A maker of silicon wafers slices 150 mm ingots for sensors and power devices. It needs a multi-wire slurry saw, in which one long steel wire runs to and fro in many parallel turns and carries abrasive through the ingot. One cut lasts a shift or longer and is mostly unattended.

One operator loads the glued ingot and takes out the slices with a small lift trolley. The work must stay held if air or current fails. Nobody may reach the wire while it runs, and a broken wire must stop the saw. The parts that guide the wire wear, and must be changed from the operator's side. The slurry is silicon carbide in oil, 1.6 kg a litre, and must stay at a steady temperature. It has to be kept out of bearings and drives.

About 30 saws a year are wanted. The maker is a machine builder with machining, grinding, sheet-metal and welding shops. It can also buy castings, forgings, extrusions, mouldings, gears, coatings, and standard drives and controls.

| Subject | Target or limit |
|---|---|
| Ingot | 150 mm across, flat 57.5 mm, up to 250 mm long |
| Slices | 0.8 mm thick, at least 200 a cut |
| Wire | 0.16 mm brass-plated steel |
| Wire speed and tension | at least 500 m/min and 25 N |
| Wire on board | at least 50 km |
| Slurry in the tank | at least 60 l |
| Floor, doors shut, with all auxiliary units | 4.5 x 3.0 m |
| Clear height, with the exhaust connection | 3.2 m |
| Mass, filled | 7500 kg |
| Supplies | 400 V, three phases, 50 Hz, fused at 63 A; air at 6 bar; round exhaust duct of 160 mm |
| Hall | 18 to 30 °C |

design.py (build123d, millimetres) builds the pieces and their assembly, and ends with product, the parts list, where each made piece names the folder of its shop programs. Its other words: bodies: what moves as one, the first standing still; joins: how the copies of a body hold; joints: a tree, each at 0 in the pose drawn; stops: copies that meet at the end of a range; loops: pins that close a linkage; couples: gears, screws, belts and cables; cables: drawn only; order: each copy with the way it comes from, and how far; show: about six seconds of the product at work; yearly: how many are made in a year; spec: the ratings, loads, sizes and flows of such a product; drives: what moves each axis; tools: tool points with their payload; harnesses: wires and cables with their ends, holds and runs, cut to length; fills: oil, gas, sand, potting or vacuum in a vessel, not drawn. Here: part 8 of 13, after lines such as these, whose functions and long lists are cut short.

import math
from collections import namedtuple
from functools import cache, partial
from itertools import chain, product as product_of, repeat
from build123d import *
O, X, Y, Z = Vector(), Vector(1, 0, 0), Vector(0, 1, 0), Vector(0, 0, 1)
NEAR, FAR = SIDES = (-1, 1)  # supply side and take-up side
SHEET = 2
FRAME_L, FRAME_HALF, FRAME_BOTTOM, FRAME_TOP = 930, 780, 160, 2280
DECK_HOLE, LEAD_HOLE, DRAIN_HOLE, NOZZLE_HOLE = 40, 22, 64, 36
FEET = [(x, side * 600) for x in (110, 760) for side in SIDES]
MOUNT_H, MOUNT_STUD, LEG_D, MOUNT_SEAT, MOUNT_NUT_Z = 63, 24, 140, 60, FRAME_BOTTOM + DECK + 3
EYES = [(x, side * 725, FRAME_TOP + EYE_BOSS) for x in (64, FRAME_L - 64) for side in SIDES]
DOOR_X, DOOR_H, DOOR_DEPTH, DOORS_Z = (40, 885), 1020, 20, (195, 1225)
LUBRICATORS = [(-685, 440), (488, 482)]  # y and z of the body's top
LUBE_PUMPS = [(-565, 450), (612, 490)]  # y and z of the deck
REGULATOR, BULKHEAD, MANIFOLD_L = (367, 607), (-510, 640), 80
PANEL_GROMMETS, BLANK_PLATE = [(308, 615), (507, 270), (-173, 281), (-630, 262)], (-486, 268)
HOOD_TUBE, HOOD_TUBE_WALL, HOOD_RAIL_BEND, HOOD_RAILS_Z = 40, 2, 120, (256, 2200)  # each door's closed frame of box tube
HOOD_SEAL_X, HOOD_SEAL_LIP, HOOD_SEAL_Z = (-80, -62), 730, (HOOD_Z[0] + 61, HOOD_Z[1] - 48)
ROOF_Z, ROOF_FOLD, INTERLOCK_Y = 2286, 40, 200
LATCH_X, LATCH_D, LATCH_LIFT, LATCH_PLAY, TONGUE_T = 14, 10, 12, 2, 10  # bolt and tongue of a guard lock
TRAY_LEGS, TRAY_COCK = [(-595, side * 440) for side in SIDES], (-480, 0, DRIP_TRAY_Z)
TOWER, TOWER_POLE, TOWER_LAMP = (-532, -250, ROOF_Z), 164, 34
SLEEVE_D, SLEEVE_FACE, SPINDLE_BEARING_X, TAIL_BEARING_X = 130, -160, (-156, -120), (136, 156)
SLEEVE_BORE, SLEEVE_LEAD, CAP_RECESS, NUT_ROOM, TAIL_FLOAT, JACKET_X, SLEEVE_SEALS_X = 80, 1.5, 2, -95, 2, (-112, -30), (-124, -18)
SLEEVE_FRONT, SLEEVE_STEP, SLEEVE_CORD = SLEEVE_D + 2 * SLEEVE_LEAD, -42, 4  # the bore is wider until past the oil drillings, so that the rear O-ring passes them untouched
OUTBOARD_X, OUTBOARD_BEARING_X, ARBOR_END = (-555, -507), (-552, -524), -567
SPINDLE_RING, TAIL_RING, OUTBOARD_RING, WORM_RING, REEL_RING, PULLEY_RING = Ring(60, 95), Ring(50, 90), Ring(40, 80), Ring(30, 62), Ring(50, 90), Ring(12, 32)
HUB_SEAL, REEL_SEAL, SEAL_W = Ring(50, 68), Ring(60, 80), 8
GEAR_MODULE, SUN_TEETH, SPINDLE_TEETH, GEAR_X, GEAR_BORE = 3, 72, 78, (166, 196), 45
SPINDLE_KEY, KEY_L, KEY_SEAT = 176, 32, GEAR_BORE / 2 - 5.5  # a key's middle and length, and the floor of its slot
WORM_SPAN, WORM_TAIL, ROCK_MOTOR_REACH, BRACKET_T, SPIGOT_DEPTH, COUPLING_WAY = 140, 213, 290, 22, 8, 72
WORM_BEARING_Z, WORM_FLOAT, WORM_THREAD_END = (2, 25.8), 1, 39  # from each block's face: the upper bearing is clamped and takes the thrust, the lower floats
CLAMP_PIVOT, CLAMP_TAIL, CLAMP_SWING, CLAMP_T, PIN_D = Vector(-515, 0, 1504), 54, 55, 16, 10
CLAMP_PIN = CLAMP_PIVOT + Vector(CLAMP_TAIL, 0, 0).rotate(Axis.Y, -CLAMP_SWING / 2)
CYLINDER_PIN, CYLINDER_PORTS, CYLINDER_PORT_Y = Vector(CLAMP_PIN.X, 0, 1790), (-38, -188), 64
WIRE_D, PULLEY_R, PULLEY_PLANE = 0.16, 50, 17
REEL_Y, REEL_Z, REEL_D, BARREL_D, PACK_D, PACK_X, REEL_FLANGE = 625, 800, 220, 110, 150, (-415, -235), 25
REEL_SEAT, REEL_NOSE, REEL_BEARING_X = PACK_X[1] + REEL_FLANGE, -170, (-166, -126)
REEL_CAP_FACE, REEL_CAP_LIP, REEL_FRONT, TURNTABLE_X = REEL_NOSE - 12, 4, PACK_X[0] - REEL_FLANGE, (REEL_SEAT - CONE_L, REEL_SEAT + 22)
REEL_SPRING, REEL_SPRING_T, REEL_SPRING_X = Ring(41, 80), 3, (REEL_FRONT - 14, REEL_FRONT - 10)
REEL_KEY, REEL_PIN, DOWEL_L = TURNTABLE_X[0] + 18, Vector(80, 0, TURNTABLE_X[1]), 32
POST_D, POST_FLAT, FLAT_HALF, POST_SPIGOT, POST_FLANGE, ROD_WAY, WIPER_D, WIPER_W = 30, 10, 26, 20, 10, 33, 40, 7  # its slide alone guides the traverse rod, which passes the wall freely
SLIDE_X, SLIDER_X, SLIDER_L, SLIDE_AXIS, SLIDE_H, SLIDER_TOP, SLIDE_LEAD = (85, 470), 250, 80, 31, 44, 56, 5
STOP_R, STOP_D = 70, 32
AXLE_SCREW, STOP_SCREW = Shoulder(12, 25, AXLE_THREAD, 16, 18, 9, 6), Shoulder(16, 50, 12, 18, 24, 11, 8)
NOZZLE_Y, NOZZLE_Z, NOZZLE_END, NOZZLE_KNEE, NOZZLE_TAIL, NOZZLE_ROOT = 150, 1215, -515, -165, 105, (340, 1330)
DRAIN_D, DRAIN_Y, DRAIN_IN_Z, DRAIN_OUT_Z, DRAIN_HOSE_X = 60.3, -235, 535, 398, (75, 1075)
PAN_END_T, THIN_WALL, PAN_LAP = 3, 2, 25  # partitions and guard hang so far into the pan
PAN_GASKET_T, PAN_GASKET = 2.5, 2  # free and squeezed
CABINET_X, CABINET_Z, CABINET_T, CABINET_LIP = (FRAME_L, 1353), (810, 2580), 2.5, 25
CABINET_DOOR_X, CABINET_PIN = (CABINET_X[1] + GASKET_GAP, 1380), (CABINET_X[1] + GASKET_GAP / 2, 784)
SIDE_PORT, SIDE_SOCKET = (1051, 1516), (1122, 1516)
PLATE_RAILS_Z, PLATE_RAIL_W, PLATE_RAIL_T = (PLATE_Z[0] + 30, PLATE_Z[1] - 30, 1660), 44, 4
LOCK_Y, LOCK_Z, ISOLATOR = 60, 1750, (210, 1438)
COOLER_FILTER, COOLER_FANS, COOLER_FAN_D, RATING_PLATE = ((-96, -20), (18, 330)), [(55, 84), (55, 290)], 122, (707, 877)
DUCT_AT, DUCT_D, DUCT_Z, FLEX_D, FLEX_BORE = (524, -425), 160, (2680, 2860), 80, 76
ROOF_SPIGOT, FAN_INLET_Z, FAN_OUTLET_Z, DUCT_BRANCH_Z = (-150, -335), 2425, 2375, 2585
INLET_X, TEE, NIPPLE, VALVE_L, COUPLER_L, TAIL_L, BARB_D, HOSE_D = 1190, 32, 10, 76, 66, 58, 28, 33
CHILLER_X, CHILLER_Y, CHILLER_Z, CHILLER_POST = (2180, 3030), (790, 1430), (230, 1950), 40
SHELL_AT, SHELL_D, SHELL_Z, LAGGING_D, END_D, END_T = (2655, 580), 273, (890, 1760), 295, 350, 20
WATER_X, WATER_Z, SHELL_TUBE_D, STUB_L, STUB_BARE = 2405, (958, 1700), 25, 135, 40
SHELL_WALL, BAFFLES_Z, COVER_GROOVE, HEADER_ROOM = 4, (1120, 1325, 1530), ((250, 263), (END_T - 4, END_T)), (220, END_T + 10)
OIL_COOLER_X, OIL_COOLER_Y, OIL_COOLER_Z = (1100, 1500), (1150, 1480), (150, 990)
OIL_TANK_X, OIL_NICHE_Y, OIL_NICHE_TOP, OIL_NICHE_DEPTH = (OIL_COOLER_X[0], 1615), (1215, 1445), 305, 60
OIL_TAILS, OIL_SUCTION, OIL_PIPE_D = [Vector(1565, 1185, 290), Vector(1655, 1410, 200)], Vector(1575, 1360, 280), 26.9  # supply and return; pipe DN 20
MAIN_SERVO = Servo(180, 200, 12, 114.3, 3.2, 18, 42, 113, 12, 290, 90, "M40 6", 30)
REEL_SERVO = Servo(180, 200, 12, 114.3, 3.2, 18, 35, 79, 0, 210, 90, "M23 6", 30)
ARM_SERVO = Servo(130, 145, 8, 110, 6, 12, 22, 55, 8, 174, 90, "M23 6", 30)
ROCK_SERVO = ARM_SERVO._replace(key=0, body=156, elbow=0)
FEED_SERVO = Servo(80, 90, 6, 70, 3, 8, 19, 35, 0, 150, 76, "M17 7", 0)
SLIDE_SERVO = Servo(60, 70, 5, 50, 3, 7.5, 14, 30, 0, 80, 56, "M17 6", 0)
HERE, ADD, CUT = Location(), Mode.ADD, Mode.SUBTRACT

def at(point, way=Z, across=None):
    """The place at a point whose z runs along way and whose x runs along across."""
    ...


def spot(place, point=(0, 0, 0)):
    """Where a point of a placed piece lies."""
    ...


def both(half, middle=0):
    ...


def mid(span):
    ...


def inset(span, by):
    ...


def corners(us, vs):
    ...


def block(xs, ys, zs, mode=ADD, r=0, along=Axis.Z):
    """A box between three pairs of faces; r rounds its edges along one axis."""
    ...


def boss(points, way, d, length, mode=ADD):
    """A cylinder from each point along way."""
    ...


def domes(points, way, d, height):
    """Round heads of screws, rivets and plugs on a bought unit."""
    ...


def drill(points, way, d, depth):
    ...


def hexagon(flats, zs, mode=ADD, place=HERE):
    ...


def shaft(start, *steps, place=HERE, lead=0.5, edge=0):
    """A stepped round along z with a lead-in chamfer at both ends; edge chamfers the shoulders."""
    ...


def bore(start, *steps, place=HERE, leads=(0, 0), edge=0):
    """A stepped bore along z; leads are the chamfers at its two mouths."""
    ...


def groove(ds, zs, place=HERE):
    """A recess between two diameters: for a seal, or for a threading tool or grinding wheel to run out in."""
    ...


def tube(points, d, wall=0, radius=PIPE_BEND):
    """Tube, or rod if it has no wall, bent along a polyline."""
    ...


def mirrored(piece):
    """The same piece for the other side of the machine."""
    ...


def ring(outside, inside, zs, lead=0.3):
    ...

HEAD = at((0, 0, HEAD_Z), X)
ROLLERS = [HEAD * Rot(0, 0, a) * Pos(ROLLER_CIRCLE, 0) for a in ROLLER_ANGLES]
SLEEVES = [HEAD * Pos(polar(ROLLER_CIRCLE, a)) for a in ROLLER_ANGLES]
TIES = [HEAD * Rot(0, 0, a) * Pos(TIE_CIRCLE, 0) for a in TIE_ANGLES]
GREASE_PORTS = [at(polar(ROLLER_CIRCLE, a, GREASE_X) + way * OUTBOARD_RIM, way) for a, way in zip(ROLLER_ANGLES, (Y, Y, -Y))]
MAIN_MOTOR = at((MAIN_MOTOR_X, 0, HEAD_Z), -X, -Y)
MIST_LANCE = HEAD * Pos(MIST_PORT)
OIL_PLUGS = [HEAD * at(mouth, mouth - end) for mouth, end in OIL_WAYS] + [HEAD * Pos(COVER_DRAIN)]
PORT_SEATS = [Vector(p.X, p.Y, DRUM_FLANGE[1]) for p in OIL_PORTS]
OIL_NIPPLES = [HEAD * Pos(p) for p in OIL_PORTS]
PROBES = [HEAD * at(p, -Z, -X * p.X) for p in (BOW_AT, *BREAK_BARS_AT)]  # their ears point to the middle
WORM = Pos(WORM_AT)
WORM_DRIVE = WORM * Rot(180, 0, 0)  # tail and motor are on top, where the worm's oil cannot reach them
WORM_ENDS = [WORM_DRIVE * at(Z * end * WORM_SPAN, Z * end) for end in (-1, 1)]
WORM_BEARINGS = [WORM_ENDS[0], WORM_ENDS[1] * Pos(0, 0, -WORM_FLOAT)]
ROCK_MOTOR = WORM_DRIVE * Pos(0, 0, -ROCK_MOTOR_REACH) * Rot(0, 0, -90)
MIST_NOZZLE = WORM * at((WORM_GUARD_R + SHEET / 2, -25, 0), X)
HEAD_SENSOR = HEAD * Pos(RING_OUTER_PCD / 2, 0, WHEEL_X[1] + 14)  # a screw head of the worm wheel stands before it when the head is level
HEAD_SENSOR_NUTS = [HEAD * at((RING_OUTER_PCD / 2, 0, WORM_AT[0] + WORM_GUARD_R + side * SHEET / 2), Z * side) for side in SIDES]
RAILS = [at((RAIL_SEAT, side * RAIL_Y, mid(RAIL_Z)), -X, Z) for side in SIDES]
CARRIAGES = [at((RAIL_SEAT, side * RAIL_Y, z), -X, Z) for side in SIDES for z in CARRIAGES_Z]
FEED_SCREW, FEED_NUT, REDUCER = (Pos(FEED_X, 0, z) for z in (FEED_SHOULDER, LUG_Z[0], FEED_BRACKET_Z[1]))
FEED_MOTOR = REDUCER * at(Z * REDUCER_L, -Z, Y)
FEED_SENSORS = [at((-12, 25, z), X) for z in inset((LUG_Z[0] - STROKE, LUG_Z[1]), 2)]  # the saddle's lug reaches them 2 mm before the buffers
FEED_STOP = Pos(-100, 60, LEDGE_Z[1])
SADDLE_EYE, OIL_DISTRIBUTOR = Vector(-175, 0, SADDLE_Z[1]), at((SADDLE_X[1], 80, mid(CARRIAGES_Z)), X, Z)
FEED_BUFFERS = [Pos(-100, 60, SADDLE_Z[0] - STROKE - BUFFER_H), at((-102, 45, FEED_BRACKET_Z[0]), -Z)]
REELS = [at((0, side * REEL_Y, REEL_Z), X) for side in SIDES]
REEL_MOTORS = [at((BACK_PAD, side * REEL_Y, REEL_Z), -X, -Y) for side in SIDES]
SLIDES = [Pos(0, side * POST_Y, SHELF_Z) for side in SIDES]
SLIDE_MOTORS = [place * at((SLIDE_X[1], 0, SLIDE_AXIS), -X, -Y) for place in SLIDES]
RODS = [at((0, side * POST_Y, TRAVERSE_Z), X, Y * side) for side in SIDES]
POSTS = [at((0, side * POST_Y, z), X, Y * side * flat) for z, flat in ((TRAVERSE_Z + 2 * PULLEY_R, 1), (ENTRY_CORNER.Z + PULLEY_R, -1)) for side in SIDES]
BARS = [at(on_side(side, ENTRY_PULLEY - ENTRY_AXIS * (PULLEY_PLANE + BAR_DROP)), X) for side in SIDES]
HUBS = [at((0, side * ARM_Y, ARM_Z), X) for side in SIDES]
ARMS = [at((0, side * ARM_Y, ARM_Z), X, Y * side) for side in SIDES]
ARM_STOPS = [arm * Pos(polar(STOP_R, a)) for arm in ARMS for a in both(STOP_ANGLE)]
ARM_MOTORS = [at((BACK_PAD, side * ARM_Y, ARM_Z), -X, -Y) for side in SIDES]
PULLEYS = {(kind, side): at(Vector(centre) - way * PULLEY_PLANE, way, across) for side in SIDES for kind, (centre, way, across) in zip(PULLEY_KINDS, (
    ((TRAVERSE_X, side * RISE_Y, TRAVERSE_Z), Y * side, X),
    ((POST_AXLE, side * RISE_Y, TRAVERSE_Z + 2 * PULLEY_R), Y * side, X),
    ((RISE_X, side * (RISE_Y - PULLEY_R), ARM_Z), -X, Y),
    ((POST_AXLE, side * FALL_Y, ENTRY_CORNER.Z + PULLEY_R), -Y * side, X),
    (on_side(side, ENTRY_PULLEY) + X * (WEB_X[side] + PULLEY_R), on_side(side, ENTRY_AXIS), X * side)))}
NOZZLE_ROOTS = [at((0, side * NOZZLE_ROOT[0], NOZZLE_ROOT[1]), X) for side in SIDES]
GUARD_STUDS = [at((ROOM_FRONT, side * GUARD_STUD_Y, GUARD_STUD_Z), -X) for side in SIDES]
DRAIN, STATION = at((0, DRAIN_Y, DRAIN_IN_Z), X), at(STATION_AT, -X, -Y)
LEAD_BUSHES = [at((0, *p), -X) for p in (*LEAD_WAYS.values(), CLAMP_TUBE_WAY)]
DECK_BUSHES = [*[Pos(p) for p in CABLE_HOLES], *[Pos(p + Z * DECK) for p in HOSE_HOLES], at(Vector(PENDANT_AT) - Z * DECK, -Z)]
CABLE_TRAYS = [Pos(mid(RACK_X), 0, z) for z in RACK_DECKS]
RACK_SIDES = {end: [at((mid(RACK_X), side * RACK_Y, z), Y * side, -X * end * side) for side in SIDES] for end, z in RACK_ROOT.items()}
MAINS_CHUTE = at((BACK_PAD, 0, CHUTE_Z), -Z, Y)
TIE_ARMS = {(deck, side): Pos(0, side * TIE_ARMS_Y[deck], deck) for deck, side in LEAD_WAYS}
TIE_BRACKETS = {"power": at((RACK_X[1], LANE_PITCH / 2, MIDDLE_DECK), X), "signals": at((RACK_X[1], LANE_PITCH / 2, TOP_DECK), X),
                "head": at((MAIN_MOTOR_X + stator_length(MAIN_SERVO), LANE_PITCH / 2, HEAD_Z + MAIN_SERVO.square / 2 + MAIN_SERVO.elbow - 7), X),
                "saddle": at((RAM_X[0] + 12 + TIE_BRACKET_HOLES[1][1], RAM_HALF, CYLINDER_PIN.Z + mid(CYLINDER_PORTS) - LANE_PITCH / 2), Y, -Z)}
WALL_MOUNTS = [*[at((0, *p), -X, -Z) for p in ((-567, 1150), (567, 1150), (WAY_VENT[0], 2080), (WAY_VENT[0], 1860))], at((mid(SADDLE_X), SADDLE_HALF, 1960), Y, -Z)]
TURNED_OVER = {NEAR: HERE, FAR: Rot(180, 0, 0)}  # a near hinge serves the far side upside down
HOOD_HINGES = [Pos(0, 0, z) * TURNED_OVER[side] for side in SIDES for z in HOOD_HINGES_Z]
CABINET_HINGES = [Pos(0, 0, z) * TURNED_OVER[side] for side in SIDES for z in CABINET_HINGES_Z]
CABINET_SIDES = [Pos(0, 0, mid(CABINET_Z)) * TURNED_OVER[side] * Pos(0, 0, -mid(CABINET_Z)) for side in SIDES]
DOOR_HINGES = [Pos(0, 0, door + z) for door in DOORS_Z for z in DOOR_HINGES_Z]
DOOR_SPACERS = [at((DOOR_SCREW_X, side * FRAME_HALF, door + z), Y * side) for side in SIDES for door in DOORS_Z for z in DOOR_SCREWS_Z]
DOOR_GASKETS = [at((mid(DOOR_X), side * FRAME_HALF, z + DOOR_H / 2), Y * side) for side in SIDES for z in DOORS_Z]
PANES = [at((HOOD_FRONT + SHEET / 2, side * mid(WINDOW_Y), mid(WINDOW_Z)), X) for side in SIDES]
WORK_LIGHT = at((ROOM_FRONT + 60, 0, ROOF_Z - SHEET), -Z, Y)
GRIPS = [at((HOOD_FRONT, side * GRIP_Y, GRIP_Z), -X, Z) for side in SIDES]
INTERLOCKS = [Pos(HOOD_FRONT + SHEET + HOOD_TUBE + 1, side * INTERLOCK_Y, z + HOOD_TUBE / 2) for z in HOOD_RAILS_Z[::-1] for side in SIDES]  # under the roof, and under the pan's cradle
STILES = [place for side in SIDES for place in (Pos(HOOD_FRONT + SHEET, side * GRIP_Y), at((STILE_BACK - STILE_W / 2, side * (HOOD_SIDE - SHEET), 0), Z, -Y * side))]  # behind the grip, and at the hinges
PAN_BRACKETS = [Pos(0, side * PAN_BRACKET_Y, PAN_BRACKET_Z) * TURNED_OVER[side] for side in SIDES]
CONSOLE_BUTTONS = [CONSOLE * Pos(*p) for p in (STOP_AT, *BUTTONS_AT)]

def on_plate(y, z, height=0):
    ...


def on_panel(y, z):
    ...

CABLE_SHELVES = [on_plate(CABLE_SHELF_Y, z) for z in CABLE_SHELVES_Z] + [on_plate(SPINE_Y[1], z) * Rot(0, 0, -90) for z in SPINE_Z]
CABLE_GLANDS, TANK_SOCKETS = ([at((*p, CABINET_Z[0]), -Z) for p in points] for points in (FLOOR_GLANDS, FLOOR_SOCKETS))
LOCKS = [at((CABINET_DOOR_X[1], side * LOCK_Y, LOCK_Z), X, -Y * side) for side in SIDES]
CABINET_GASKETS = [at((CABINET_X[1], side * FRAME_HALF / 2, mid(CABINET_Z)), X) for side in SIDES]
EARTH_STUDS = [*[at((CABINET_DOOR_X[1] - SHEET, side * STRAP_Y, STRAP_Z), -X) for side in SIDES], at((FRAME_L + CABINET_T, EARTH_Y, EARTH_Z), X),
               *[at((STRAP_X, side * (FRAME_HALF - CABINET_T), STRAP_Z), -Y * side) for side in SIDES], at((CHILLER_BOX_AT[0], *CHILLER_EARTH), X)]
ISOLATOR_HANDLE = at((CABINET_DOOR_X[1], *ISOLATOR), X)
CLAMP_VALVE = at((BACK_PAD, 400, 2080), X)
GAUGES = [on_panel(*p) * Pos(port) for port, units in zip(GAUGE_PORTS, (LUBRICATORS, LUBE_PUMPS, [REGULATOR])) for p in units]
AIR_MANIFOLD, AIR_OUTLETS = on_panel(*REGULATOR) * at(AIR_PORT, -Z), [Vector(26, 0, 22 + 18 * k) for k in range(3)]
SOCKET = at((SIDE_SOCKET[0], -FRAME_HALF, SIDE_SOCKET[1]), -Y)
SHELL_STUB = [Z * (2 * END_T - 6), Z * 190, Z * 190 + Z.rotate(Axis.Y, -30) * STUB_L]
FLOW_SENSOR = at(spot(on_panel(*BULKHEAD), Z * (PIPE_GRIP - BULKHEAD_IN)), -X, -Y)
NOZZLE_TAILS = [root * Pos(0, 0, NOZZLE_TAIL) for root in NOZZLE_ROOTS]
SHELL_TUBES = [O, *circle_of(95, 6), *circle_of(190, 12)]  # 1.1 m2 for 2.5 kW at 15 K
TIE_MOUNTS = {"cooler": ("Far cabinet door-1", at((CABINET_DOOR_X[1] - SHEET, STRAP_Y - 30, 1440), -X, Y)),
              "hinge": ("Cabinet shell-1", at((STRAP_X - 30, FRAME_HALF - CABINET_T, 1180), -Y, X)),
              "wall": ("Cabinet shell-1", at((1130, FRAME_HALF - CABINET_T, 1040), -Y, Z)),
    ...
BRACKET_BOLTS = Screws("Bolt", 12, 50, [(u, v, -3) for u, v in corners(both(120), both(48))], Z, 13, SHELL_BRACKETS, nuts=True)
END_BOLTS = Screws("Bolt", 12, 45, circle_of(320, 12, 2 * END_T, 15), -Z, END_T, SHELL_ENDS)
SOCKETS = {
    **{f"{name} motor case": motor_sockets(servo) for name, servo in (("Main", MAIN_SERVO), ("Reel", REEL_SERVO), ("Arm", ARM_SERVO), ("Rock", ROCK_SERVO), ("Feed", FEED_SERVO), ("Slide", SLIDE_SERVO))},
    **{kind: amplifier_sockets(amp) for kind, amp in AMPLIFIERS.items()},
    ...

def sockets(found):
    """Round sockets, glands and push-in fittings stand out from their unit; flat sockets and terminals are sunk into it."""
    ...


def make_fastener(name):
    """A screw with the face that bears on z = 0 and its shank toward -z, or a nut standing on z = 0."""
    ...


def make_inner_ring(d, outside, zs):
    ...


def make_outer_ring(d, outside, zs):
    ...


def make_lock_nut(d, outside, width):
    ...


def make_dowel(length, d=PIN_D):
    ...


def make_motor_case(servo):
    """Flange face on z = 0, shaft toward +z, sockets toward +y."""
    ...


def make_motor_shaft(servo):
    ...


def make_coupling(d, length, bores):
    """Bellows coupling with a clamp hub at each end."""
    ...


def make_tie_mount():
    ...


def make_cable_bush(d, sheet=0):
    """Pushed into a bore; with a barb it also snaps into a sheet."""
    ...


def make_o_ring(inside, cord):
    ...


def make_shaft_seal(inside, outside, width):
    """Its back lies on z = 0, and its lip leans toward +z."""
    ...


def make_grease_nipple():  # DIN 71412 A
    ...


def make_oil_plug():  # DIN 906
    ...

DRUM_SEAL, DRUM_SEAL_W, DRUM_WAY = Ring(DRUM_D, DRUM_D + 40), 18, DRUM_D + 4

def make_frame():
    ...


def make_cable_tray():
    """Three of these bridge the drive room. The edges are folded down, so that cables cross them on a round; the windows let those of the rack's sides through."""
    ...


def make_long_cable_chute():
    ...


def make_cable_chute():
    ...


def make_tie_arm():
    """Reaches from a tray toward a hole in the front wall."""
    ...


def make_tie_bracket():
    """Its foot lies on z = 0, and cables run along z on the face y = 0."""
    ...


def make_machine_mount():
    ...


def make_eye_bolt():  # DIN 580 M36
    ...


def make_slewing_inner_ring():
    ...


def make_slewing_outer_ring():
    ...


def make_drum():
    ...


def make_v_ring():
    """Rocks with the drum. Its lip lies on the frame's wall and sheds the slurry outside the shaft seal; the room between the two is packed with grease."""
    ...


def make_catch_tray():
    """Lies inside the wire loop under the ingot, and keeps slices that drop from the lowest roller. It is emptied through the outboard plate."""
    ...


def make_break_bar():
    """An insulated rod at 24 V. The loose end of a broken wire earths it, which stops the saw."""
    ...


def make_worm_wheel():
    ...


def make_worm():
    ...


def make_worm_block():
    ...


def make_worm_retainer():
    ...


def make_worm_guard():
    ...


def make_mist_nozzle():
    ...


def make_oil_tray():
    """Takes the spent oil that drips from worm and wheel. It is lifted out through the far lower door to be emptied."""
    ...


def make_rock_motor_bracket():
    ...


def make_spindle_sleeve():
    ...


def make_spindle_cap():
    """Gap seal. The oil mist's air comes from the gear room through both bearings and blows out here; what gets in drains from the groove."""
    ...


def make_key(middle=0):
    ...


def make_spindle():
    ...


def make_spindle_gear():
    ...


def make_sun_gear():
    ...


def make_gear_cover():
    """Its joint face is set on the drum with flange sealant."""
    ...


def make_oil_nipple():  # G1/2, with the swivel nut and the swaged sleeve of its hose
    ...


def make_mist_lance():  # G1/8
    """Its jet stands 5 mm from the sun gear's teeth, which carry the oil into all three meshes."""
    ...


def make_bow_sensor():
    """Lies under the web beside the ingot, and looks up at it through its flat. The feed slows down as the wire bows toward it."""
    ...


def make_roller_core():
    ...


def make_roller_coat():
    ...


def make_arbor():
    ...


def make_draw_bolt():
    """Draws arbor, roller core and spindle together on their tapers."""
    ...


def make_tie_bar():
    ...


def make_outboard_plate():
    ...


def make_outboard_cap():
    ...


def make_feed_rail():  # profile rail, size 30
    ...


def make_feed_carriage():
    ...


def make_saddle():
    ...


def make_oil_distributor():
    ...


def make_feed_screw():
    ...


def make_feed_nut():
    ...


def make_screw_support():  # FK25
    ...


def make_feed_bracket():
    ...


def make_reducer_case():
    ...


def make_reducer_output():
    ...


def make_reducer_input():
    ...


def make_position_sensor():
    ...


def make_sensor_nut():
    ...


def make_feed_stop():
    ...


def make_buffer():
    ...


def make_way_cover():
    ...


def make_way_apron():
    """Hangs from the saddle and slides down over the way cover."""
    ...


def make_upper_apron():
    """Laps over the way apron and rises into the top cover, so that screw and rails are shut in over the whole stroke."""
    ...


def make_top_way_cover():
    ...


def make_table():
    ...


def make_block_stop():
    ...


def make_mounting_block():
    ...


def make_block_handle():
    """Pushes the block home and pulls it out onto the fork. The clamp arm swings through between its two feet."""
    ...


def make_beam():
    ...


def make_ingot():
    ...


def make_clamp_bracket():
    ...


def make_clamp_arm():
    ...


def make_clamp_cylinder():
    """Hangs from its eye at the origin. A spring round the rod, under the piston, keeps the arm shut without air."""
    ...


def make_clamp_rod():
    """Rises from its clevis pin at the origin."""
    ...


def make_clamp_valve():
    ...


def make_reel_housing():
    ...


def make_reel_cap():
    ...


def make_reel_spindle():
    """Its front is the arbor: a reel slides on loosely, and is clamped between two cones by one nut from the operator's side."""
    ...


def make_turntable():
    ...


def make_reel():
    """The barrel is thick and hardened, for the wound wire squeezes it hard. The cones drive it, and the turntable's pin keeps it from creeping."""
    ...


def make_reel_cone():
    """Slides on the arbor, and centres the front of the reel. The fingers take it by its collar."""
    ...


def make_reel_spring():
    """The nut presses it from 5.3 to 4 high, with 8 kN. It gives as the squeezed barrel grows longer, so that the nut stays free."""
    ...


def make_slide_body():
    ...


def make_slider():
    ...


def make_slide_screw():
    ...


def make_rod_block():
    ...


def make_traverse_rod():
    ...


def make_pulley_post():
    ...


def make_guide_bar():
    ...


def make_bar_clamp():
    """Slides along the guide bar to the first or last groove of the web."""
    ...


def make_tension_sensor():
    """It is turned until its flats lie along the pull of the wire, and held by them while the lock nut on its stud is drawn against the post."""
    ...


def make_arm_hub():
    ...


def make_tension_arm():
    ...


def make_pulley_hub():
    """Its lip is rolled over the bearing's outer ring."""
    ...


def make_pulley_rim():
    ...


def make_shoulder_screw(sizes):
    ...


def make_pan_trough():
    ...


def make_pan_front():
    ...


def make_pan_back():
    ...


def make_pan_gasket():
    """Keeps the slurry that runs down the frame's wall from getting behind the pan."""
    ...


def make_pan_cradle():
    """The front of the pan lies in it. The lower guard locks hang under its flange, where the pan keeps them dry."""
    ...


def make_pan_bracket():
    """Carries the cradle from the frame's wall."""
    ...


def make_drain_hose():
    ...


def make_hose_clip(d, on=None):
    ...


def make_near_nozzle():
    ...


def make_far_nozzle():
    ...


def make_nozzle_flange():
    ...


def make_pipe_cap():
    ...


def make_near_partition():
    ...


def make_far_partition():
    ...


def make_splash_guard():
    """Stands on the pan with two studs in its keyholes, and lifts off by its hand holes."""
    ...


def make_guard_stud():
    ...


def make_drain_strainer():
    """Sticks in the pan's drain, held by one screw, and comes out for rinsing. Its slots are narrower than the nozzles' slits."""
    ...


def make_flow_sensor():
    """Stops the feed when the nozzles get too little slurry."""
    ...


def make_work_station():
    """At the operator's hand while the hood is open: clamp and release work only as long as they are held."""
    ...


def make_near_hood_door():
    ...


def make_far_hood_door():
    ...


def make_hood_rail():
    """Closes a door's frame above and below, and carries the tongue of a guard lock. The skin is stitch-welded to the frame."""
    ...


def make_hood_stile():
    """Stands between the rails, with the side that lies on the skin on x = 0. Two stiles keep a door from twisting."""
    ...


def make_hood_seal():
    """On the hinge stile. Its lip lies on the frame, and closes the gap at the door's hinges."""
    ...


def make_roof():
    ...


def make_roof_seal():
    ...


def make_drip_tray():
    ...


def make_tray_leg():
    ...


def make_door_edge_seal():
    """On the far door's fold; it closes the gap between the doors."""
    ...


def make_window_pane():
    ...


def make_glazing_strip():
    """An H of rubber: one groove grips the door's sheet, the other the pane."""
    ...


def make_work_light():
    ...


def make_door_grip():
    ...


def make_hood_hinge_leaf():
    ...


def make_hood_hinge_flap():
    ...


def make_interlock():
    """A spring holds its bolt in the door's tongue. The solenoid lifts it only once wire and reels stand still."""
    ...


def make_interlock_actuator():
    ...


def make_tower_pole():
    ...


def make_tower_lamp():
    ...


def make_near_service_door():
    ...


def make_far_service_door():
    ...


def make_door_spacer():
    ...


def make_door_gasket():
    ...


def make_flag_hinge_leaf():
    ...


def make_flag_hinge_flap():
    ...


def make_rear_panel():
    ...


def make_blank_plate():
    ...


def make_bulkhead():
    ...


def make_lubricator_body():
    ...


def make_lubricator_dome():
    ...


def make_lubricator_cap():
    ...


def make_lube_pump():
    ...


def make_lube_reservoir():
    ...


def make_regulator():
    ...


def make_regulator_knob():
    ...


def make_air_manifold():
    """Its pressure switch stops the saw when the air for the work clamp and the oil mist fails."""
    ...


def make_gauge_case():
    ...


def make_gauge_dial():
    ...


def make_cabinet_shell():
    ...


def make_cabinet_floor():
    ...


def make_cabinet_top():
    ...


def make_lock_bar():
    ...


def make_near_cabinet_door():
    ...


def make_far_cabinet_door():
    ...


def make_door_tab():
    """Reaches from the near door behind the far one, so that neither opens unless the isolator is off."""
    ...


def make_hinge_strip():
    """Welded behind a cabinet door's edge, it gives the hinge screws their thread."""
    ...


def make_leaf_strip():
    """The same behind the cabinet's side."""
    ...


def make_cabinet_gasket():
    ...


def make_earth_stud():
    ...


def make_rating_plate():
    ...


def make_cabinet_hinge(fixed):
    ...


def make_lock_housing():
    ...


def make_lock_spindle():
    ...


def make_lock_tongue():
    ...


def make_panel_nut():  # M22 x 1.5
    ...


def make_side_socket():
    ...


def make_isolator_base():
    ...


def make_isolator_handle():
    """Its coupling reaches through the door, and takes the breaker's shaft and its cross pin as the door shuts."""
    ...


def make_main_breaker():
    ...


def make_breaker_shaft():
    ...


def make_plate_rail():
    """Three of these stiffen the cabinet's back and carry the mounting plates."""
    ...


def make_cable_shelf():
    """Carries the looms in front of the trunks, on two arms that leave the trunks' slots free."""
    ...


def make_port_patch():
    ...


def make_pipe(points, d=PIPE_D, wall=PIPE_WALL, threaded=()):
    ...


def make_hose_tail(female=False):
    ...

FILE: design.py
def make_tube_plate():
    with BuildPart() as plate:
        shaft(0, (END_D, END_T), lead=1)
        groove(*COVER_GROOVE)  # O-ring 250 x 5
        drill(SHELL_TUBES, Z, SHELL_TUBE_D + 0.1, END_T)
        END_BOLTS.tap()
    return plate.part


def make_exchanger_cover():
    with BuildPart() as cover:
        shaft(END_T, (END_D, 2 * END_T), lead=1)
        bore(END_T, HEADER_ROOM, (BARB_D + 0.1, 2 * END_T))
        END_BOLTS.clear()
    return cover.part


def make_exchanger_tube():
    return ring(SHELL_TUBE_D, SHELL_TUBE_D - 4, inset(SHELL_Z, -END_T), 0)


def make_baffle():
    """Three of these lead the water to and fro across the tubes."""
    with BuildPart() as baffle:
        boss([O], Z, SHELL_D - 2 * SHELL_WALL - 1, 3)
        block((65, SHELL_D), both(SHELL_D), (0, 3), CUT)
        drill(SHELL_TUBES[:1], Z, SHELL_TUBE_D + 0.2, 3)  # tacked to this tube
        drill(SHELL_TUBES[1:], Z, SHELL_TUBE_D + 0.5, 3)
    return baffle.part


def make_exchanger_stub():
    return make_pipe(SHELL_STUB, BARB_D, THIN_WALL)


def make_stub_lagging():
    start, knee, end = SHELL_STUB
    return make_pipe([Z * 2 * END_T, knee, end + (knee - end) * STUB_BARE / STUB_L], 60, (60 - BARB_D) / 2)


def make_bracket_plate():
    with BuildPart() as plate:
        block(both(170), both(76), (0, 10), r=12)
        BRACKET_BOLTS.clear()
    return plate.part


def make_bracket_web():
    reach = CHILLER_Y[0] - SHELL_AT[1]
    with BuildPart() as web:
        block(both(90), both(5), (10, 70))
        drill([(0, -5, reach)], Y, END_D, 10)
    return web.part


def hose_coupling(end, length):
    """Socket, nipple and swivel nut of an oil hose that leaves toward +x."""
    place = at(end, -X)
    shaft(0, (20, 40), (OIL_PIPE_D + 6, length), place=place)
    for zs in ((4, 18), (26, 36)):
        hexagon(27, zs, place=place)


def make_oil_cooler():
    (left, right), (front, back), (bottom, top) = OIL_COOLER_X, OIL_COOLER_Y, OIL_COOLER_Z
    with BuildPart() as cooler:
        block(OIL_COOLER_X, OIL_COOLER_Y, (bottom, top - 14), r=3)
        block(inset(OIL_COOLER_X, -1.5), inset(OIL_COOLER_Y, -1.5), (top - 14, top), r=3)
        block((mid(OIL_COOLER_X) + 5, right - 15), inset(OIL_COOLER_Y, 20), (top - 20, top), CUT)
        eyes = [Vector(mid(OIL_COOLER_X) - 25, y, top) for y in inset(OIL_COOLER_Y, 25)]
        boss(eyes, Z, 18, 5)
        with Locations(*[at(eye + Z * 20, way) for eye, way in zip(eyes, (Y, X))]):
            Torus(14, 4)  # lifting eyes
        domes([(x, front - 1.5, top - 7) for x in inset(OIL_COOLER_X, 100)], -Y, 5, 1.5)  # rivets of the lid
        for y in inset(OIL_COOLER_Y, 6):
            block(both(1, right), both(0.6, y), (bottom, top - 14), CUT)  # seams of the end panel
        domes([(right, y, z) for y in inset(OIL_COOLER_Y, 18) for z in (top - 50, top - 335, top - 620)], X, 9, 3)  # screw heads
        domes([(mid(OIL_COOLER_X), front, z) for z in (top - 335, top - 620)] + [(x, front, bottom + 60) for x in inset(OIL_COOLER_X, 30)], -Y, 9, 3)
        block((right - OIL_NICHE_DEPTH, right), OIL_NICHE_Y, (bottom, OIL_NICHE_TOP), CUT)
        drop = OIL_SUCTION - Y * 50
        path = [Vector(right - OIL_NICHE_DEPTH - 1, OIL_SUCTION.Y, OIL_SUCTION.Z), OIL_SUCTION, drop, Vector(drop.X, drop.Y, bottom)]
        tube(path, OIL_PIPE_D, radius=20)  # the pump draws from the tank by two elbows
        for corner, way in ((OIL_SUCTION, -X), (OIL_SUCTION, -Y), (drop, -Z)):
            boss([corner + way * 21], way, OIL_PIPE_D + 9, 8)
        boss(path[-1:], Z, OIL_PIPE_D + 9, 18)
        hose_coupling(OIL_TAILS[0], OIL_TAILS[0].X - right)
        add(oil_tank())
    return cooler.part


def make_oil_cooler_grille():
    xs, ys, top = (mid(OIL_COOLER_X) + 5, OIL_COOLER_X[1] - 15), inset(OIL_COOLER_Y, 20), OIL_COOLER_Z[1]
    with BuildPart() as grille:
        block(xs, ys, (top - 20, top))
        with Locations((mid(xs), mid(ys), top)), GridLocations(22, 22, 8, 14):
            Box(19, 19, 30, mode=CUT)
    return grille.part


def oil_tank():
    """The oil tank, with the return elbow on its lid."""
    top, knee = OIL_COOLER_Z[0], OIL_TAILS[1] - X * 75
    with BuildPart() as base:
        block(inset(OIL_TANK_X, -15), inset(OIL_COOLER_Y, -15), (0, top - 4), r=5)
        block(inset(OIL_TANK_X, -30), inset(OIL_COOLER_Y, -30), (top - 4, top), r=5)
        for corner in corners(inset(OIL_TANK_X, -21), inset(OIL_COOLER_Y, -21)):
            hexagon(10, (top, top + 4), place=Pos(*corner))  # bolt heads
        tube([(knee.X, knee.Y, top - 1), knee, OIL_TAILS[1] - X * 45], OIL_PIPE_D, radius=20)
        hose_coupling(OIL_TAILS[1], 54)
        sockets(SOCKETS["Oil cooler"])
    return base.part


def make_pan_spigot():
    return ring(DRAIN_D, DRAIN_D - 2 * THIN_WALL, (-PAN_END_T - PAN_GASKET, DRAIN_HOSE_X[0] + 45), 0)


def make_roof_spigot():
    return ring(FLEX_BORE, FLEX_BORE - 2 * SHEET, (-SHEET, 18), 0)


def make_arm_stop():
    return ring(STOP_D, STOP_SCREW.d, (-STOP_SCREW.length, 0))


def copies(piece, places):
    return [place * piece for place in places]


if __name__ == "__main__":
    assembly = Compound(children=[
        # Frame
        make_frame(),  # Frame-1
        *copies(make_machine_mount(), [Pos(*foot) for foot in FEET]),  # Machine mount
        *copies(make_eye_bolt(), [Pos(p) for p in EYES]),  # Eye bolt
        *copies(make_fastener("Nut M24"), [Pos(*foot, MOUNT_NUT_Z) for foot in FEET]),  # Mount nut
        *copies(make_cable_bush(DECK_HOLE), DECK_BUSHES),  # Deck bush
        *copies(make_cable_bush(LEAD_HOLE, SHEET), LEAD_BUSHES + [on_panel(*p) for p in PANEL_GROMMETS]),  # Lead bush
        *copies(make_cable_tray(), CABLE_TRAYS),  # Cable tray
        *copies(make_long_cable_chute(), RACK_SIDES[-1]),  # Long cable chute
        *copies(make_cable_chute(), [*RACK_SIDES[1], MAINS_CHUTE]),  # Cable chute
        *copies(make_tie_arm(), TIE_ARMS.values()),  # Tie arm
        *copies(make_tie_bracket(), TIE_BRACKETS.values()),  # Tie bracket
        *copies(make_tie_mount(), [place for _, place in TIE_MOUNTS.values()] + WALL_MOUNTS),  # Tie mount
        # Rocking head
        HEAD * make_slewing_inner_ring(),  # Slewing inner ring-1
        HEAD * make_slewing_outer_ring(),  # Slewing outer ring-1
        HEAD * at(Z * DRUM_SEAL_W, -Z) * make_shaft_seal(*DRUM_SEAL, DRUM_SEAL_W),  # Drum seal-1
        HEAD * make_drum(),  # Drum-1
        HEAD * make_v_ring(),  # Drum V-ring-1
        HEAD * make_catch_tray(),  # Catch tray-1
        *copies(make_break_bar(), PROBES[1:]),  # Break bar
        HEAD * make_worm_wheel(),  # Worm wheel-1
        WORM_DRIVE * Rot(0, 0, 180) * make_worm(),  # Worm-1
        *copies(make_inner_ring(*WORM_RING, WORM_BEARING_Z), WORM_BEARINGS),  # Worm bearing inner
        *copies(make_outer_ring(*WORM_RING, WORM_BEARING_Z), WORM_BEARINGS),  # Worm bearing outer
        WORM_ENDS[0] * make_worm_retainer(),  # Worm retainer-1
        WORM_ENDS[0] * Pos(0, 0, WORM_BEARING_Z[1]) * make_lock_nut(WORM_RING.bore, 45, 12),  # Worm lock nut-1
        *copies(make_worm_block(), WORM_ENDS),  # Worm block
        WORM * make_worm_guard(),  # Worm guard-1
        MIST_NOZZLE * make_mist_nozzle(),  # Mist nozzle-1
        make_oil_tray(),  # Oil tray-1
        WORM_DRIVE * make_rock_motor_bracket(),  # Rock motor bracket-1
        WORM_DRIVE * Pos(0, 0, 25 - ROCK_MOTOR_REACH) * make_coupling(66, 83, (22, 22)),  # Rock coupling-1
        ROCK_MOTOR * make_motor_case(ROCK_SERVO),  # Rock motor case-1
        ROCK_MOTOR * make_motor_shaft(ROCK_SERVO),  # Rock motor shaft-1
        *copies(make_spindle_sleeve(), SLEEVES),  # Spindle sleeve
        *copies(make_o_ring(126, SLEEVE_CORD), [p * Pos(0, 0, SLEEVE_SEALS_X[0]) for p in SLEEVES]),  # Front sleeve seal
        *copies(make_o_ring(123, SLEEVE_CORD), [p * Pos(0, 0, SLEEVE_SEALS_X[1]) for p in SLEEVES]),  # Sleeve seal
        *copies(make_spindle_cap(), SLEEVES),  # Spindle cap
        *copies(make_spindle(), ROLLERS),  # Spindle
        *copies(make_inner_ring(*SPINDLE_RING, SPINDLE_BEARING_X), ROLLERS),  # Spindle bearing inner
        *copies(make_outer_ring(*SPINDLE_RING, SPINDLE_BEARING_X), ROLLERS),  # Spindle bearing outer
        *copies(make_lock_nut(60, 80, 16), [p * Pos(0, 0, SPINDLE_BEARING_X[1]) for p in ROLLERS]),  # Spindle lock nut
        *copies(make_inner_ring(*TAIL_RING, TAIL_BEARING_X), ROLLERS),  # Tail bearing inner
        *copies(make_outer_ring(*TAIL_RING, TAIL_BEARING_X), ROLLERS),  # Tail bearing outer
        *copies(make_key(), [p * Pos(0, 0, x) for places, x in ((ROLLERS, SPINDLE_KEY), (REELS, REEL_KEY)) for p in places]),  # Parallel key
        *copies(make_spindle_gear(), ROLLERS),  # Spindle gear
        *copies(make_lock_nut(40, 58, 14), [p * Pos(0, 0, x) for x in (GEAR_X[1], OUTBOARD_BEARING_X[0] - 14) for p in ROLLERS] + [p * at(Z * REEL_SPRING_X[0], -Z) for p in REELS]),  # Lock nut
        HEAD * make_sun_gear(),  # Sun gear-1
        HEAD * make_gear_cover(),  # Gear cover-1
        *copies(make_oil_nipple(), OIL_NIPPLES),  # Oil nipple
        MIST_LANCE * make_mist_lance(),  # Mist lance-1
        *copies(make_oil_plug(), OIL_PLUGS),  # Oil plug
        *copies(make_o_ring(14, 2.5), [HEAD * Pos(p + Z * 0.95) for p in PORT_SEATS]),  # Port seal
        PROBES[0] * make_bow_sensor(),  # Bow sensor-1
        MAIN_MOTOR * make_motor_case(MAIN_SERVO),  # Main motor case-1
        MAIN_MOTOR * make_motor_shaft(MAIN_SERVO),  # Main motor shaft-1
        *copies(make_roller_core(), ROLLERS),  # Roller core
        *copies(make_roller_coat(), ROLLERS),  # Roller coat
        *copies(make_arbor(), ROLLERS),  # Arbor
        *copies(make_draw_bolt(), ROLLERS),  # Draw bolt
        *copies(make_inner_ring(*OUTBOARD_RING, OUTBOARD_BEARING_X), ROLLERS),  # Outboard bearing inner
        *copies(make_outer_ring(*OUTBOARD_RING, OUTBOARD_BEARING_X), ROLLERS),  # Outboard bearing outer
        *copies(make_outboard_cap(), SLEEVES),  # Outboard cap
        HEAD * make_outboard_plate(),  # Outboard plate-1
        *copies(make_grease_nipple(), [HEAD * port for port in GREASE_PORTS]),  # Grease nipple
        *copies(make_tie_bar(), TIES),  # Tie bar
        # Feed and work clamp
        *copies(make_feed_rail(), RAILS),  # Feed rail
        *copies(make_feed_carriage(), CARRIAGES),  # Feed carriage
        make_saddle(),  # Saddle-1
        OIL_DISTRIBUTOR * make_oil_distributor(),  # Oil distributor-1
        FEED_SCREW * make_feed_screw(),  # Feed screw-1
        FEED_NUT * make_feed_nut(),  # Feed nut-1
        FEED_SCREW * make_screw_support(),  # Screw support-1
        FEED_SCREW * ring(36, 25, (0, 61), 0),  # Screw support rings-1
        make_feed_bracket(),  # Feed bracket-1
        FEED_SCREW * Pos(0, 0, 66) * Rot(0, 0, 180) * make_coupling(66, 83, (20, 22)),  # Feed coupling-1
        REDUCER * make_reducer_case(),  # Reducer case-1
        REDUCER * make_reducer_output(),  # Reducer output-1
        REDUCER * make_reducer_input(),  # Reducer input-1
        FEED_MOTOR * make_motor_case(FEED_SERVO),  # Feed motor case-1

        FEED_MOTOR * make_motor_shaft(FEED_SERVO),  # Feed motor shaft-1
        *copies(make_position_sensor(), [*FEED_SENSORS, HEAD_SENSOR]),  # Position sensor
        *copies(make_sensor_nut(), [at((0, spot(p).Y, spot(p).Z), -X) for p in FEED_SENSORS] + HEAD_SENSOR_NUTS),  # Sensor nut
        FEED_STOP * make_feed_stop(),  # Feed stop-1
        *copies(make_buffer(), FEED_BUFFERS),  # Feed buffer
        make_way_cover(),  # Way cover-1
        make_way_apron(),  # Way apron-1
        make_upper_apron(),  # Upper apron-1
        make_top_way_cover(),  # Top way cover-1
        make_table(),  # Table-1
        make_block_stop(),  # Block stop-1
        make_mounting_block(),  # Mounting block-1
        make_block_handle(),  # Block handle-1
        make_beam(),  # Beam-1
        make_ingot(),  # Ingot-1
        make_clamp_bracket(),  # Clamp bracket-1
        make_clamp_arm(),  # Clamp arm-1
        Pos(CYLINDER_PIN) * make_clamp_cylinder(),  # Clamp cylinder-1
        Pos(CLAMP_PIN) * make_clamp_rod(),  # Clamp rod-1
        *copies(make_dowel(40), [at(p - Y * 20, Y) for p in (CLAMP_PIVOT, CYLINDER_PIN)]),  # Clamp pin
        *copies(make_dowel(DOWEL_L), [at(CLAMP_PIN - Y * DOWEL_L / 2, Y), *[p * at(REEL_PIN, -Z) for p in REELS]]),  # Dowel pin
        CLAMP_VALVE * make_clamp_valve(),  # Clamp valve-1
        # Reels, traversers, tension arms and pulleys
        *copies(make_reel_housing(), REELS),  # Reel housing
        *copies(make_reel_cap(), REELS),  # Reel cap
        *copies(make_shaft_seal(*REEL_SEAL, SEAL_W), [p * at(Z * (REEL_CAP_FACE + 4 + SEAL_W), -Z) for p in REELS]),  # Reel seal
        *copies(make_reel_spindle(), REELS),  # Reel spindle
        *copies(make_inner_ring(*REEL_RING, REEL_BEARING_X), REELS),  # Reel bearing inner
        *copies(make_outer_ring(*REEL_RING, REEL_BEARING_X), REELS),  # Reel bearing outer
        *copies(make_lock_nut(50, 70, 14), [p * Pos(0, 0, REEL_BEARING_X[1]) for p in REELS]),  # Reel lock nut
        *copies(make_coupling(82, 94, (35, 35)), [p * Pos(0, 0, -52) for p in REELS]),  # Reel coupling
        *copies(make_motor_case(REEL_SERVO), REEL_MOTORS),  # Reel motor case
        *copies(make_motor_shaft(REEL_SERVO), REEL_MOTORS),  # Reel motor shaft
        *copies(make_turntable(), REELS),  # Turntable
        *copies(make_reel(), REELS),  # Reel
        *copies(make_reel_cone(), REELS),  # Reel cone
        *copies(make_reel_spring(), REELS),  # Reel spring
        *copies(ring(PACK_D, BARREL_D, PACK_X, 0), REELS),  # Wire pack
        *copies(make_slide_body(), SLIDES),  # Slide body
        *copies(make_slider(), SLIDES),  # Slider
        *copies(make_slide_screw(), [p * at(Z * SLIDE_AXIS, X) for p in SLIDES]),  # Slide screw
        *copies(make_motor_case(SLIDE_SERVO), SLIDE_MOTORS),  # Slide motor case
        *copies(make_motor_shaft(SLIDE_SERVO), SLIDE_MOTORS),  # Slide motor shaft
        *copies(make_rod_block(), SLIDES),  # Rod block
        *copies(make_traverse_rod(), RODS),  # Traverse rod
        *copies(make_shaft_seal(POST_D, WIPER_D, WIPER_W), [p * at(Z * WIPER_W, -Z) for p in RODS]),  # Rod wiper
        *copies(make_pulley_post(), POSTS),  # Pulley post
        *copies(make_guide_bar(), BARS),  # Guide bar
        *copies(make_bar_clamp(), [PULLEYS["entry", side] for side in SIDES]),  # Bar clamp
        *copies(make_tension_sensor(), [PULLEYS["sensor", side] for side in SIDES]),  # Tension sensor
        *copies(make_motor_case(ARM_SERVO), ARM_MOTORS),  # Arm motor case
        *copies(make_motor_shaft(ARM_SERVO), ARM_MOTORS),  # Arm motor shaft
        *copies(make_arm_hub(), HUBS),  # Arm hub
        *copies(make_shaft_seal(*HUB_SEAL, SEAL_W), [p * at(Z * SEAL_W, -Z) for p in HUBS] + [p * Pos(0, 0, OUTBOARD_X[1] - SEAL_W) for p in SLEEVES]),  # Hub seal
        *copies(make_tension_arm(), ARMS),  # Tension arm
        *copies(make_arm_stop(), ARM_STOPS),  # Arm stop
        *copies(make_shoulder_screw(STOP_SCREW), [p * at(O, -Z) for p in ARM_STOPS]),  # Stop screw
        *copies(make_pulley_hub(), PULLEYS.values()),  # Pulley hub
        *copies(make_pulley_rim(), PULLEYS.values()),  # Pulley rim
        *copies(make_inner_ring(*PULLEY_RING, both(8, PULLEY_PLANE)), PULLEYS.values()),  # Pulley bearing inner
        *copies(make_outer_ring(*PULLEY_RING, both(8, PULLEY_PLANE)), PULLEYS.values()),  # Pulley bearing outer
        *copies(ring(18, 12.1, (0, PULLEY_PLANE - 8)), PULLEYS.values()),  # Pulley spacer
        *copies(make_shoulder_screw(AXLE_SCREW), PULLEYS.values()),  # Shoulder screw
        # Wet room
        make_pan_trough(),  # Pan trough-1
        make_pan_front(),  # Pan front-1
        make_pan_back(),  # Pan back-1
        make_pan_gasket(),  # Pan gasket-1
        make_pan_cradle(),  # Pan cradle-1
        *copies(make_pan_bracket(), PAN_BRACKETS),  # Pan bracket
        DRAIN * make_pan_spigot(),  # Pan spigot-1
        DRAIN * make_drain_strainer(),  # Drain strainer-1
        make_drain_hose(),  # Drain hose-1
        *copies(make_hose_clip(DRAIN_D + 10), [at((DRAIN_HOSE_X[0] + 12, DRAIN_Y, DRAIN_IN_Z), X, -Y), at((DRAIN_HOSE_X[1] - 20, DRAIN_Y, DRAIN_OUT_Z), X)]),  # Drain clip
        make_near_nozzle(),  # Near nozzle-1
        make_far_nozzle(),  # Far nozzle-1
        *copies(make_nozzle_flange(), NOZZLE_ROOTS),  # Nozzle flange
        *copies(make_pipe_cap(), [at((NOZZLE_END, side * NOZZLE_Y, NOZZLE_Z), -X) for side in SIDES]),  # Pipe cap
        *copies(make_hose_tail(female=True), NOZZLE_TAILS),  # Nozzle tail
        make_near_partition(),  # Near partition-1
        make_far_partition(),  # Far partition-1
        make_splash_guard(),  # Splash guard-1
        *copies(make_guard_stud(), GUARD_STUDS),  # Guard stud
        STATION * make_work_station(),  # Work station-1
        FLOW_SENSOR * make_flow_sensor(),  # Flow sensor-1
        # Hood
        make_near_hood_door(),  # Near hood door-1
        make_far_hood_door(),  # Far hood door-1
        *copies(make_hood_rail(), [Pos(0, 0, z) * TURNED_OVER[side] for side in SIDES for z in HOOD_RAILS_Z]),  # Hood rail
        *copies(make_hood_stile(), STILES),  # Hood stile
        *copies(make_hood_seal(), [Pos(0, 0, mid(HOOD_SEAL_Z)) * TURNED_OVER[side] for side in SIDES]),  # Hood seal
        make_roof(),  # Roof-1
        Pos(*ROOF_SPIGOT, ROOF_Z) * make_roof_spigot(),  # Roof spigot-1
        make_roof_seal(),  # Roof seal-1
        make_drip_tray(),  # Drip tray-1
        *copies(make_tray_leg(), [Pos(*p) for p in TRAY_LEGS]),  # Tray leg
        make_door_edge_seal(),  # Door edge seal-1
        *copies(make_window_pane(), PANES),  # Window pane
        *copies(make_glazing_strip(), PANES),  # Glazing strip
        WORK_LIGHT * make_work_light(),  # Work light-1
        *copies(make_door_grip(), GRIPS),  # Door grip
        *copies(make_hood_hinge_leaf(), HOOD_HINGES),  # Hood hinge leaf
        *copies(make_hood_hinge_flap(), HOOD_HINGES),  # Hood hinge flap
        *copies(make_interlock(), INTERLOCKS),  # Interlock
        *copies(make_dowel(35, LATCH_D), [p * Pos(LATCH_X, 0) for p in INTERLOCKS]),  # Interlock bolt
        *copies(make_interlock_actuator(), INTERLOCKS),  # Interlock actuator
        Pos(TOWER) * make_tower_pole(),  # Tower pole-1
        Pos(TOWER) * Pos(0, 0, TOWER_POLE) * make_tower_lamp(),  # Green lamp-1
        Pos(TOWER) * Pos(0, 0, TOWER_POLE + TOWER_LAMP) * make_tower_lamp(),  # Amber lamp-1
        Pos(TOWER) * Pos(0, 0, TOWER_POLE + 2 * TOWER_LAMP) * make_tower_lamp(),  # Red lamp-1
        # Service doors and rear panel
        *copies(make_near_service_door(), [Pos(0, 0, z) for z in DOORS_Z]),  # Near service door
        *copies(make_far_service_door(), [Pos(0, 0, z) for z in DOORS_Z]),  # Far service door
        *copies(make_door_spacer(), DOOR_SPACERS),  # Door spacer
        *copies(make_door_gasket(), DOOR_GASKETS),  # Door gasket
        *copies(make_flag_hinge_leaf(), DOOR_HINGES),  # Near hinge leaf
        *copies(make_flag_hinge_flap(), DOOR_HINGES),  # Near hinge flap
        *copies(mirrored(make_flag_hinge_leaf()), DOOR_HINGES),  # Far hinge leaf
        *copies(mirrored(make_flag_hinge_flap()), DOOR_HINGES),  # Far hinge flap
        make_rear_panel(),  # Rear panel-1
        on_panel(*BLANK_PLATE) * make_blank_plate(),  # Blank plate-1
        on_panel(*BULKHEAD) * make_bulkhead(),  # Bulkhead-1
        *copies(make_lubricator_body(), [on_panel(*p) for p in LUBRICATORS]),  # Lubricator body
        *copies(make_lubricator_dome(), [on_panel(*p) for p in LUBRICATORS]),  # Lubricator dome
        *copies(make_lubricator_cap(), [on_panel(*p) for p in LUBRICATORS]),  # Lubricator cap
        *copies(make_lube_pump(), [on_panel(*p) for p in LUBE_PUMPS]),  # Lube pump
        *copies(make_lube_reservoir(), [on_panel(*p) for p in LUBE_PUMPS]),  # Lube reservoir
        on_panel(*REGULATOR) * make_regulator(),  # Regulator-1
        on_panel(*REGULATOR) * make_regulator_knob(),  # Regulator knob-1
        AIR_MANIFOLD * make_air_manifold(),  # Air manifold-1
        *copies(make_gauge_case(), GAUGES),  # Gauge case
        *copies(make_gauge_dial(), GAUGES),  # Gauge dial
        # Electrical cabinet
        make_cabinet_shell(),  # Cabinet shell-1
        make_cabinet_floor(),  # Cabinet floor-1
        make_cabinet_top(),  # Cabinet top-1
        make_lock_bar(),  # Lock bar-1
        make_door_tab(),  # Door tab-1
        *copies(make_hinge_strip(), CABINET_SIDES),  # Hinge strip
        *copies(make_leaf_strip(), CABINET_SIDES),  # Leaf strip
        *copies(make_cabinet_gasket(), CABINET_GASKETS),  # Cabinet gasket
        *copies(make_earth_stud(), EARTH_STUDS),  # Earth stud
        *copies(make_plate_rail(), [Pos(0, 0, z) for z in PLATE_RAILS_Z]),  # Plate rail
        *copies(make_cable_shelf(), CABLE_SHELVES),  # Cable shelf
        at((SIDE_PORT[0], CABINET_T - FRAME_HALF, SIDE_PORT[1]), Y) * make_port_patch(),  # Port patch-1
        make_near_cabinet_door(),  # Near cabinet door-1
        make_far_cabinet_door(),  # Far cabinet door-1
        at((CABINET_DOOR_X[1], *RATING_PLATE), X) * make_rating_plate(),  # Rating plate-1
        *copies(make_cabinet_hinge(True), CABINET_HINGES),  # Cabinet hinge leaf
        *copies(make_cabinet_hinge(False), CABINET_HINGES),  # Cabinet hinge flap
        *copies(make_lock_housing(), LOCKS),  # Lock housing
        *copies(make_lock_spindle(), LOCKS),  # Lock spindle
        *copies(make_lock_tongue(), LOCKS),  # Lock tongue
        SOCKET * make_side_socket(),  # Side socket-1
        *copies(make_panel_nut(), [*[p * Pos(0, 0, -SHEET) for p in LOCKS + CONSOLE_BUTTONS], *[p * Pos(0, 0, -CABINET_T) for p in (SOCKET, *TANK_SOCKETS)]]),  # Panel nut
        ISOLATOR_HANDLE * make_isolator_base(),  # Isolator base-1
        ISOLATOR_HANDLE * make_isolator_handle(),  # Isolator handle-1
        on_plate(*ISOLATOR) * make_main_breaker(),  # Main breaker-1
        on_plate(*ISOLATOR) * make_breaker_shaft(),  # Breaker shaft-1
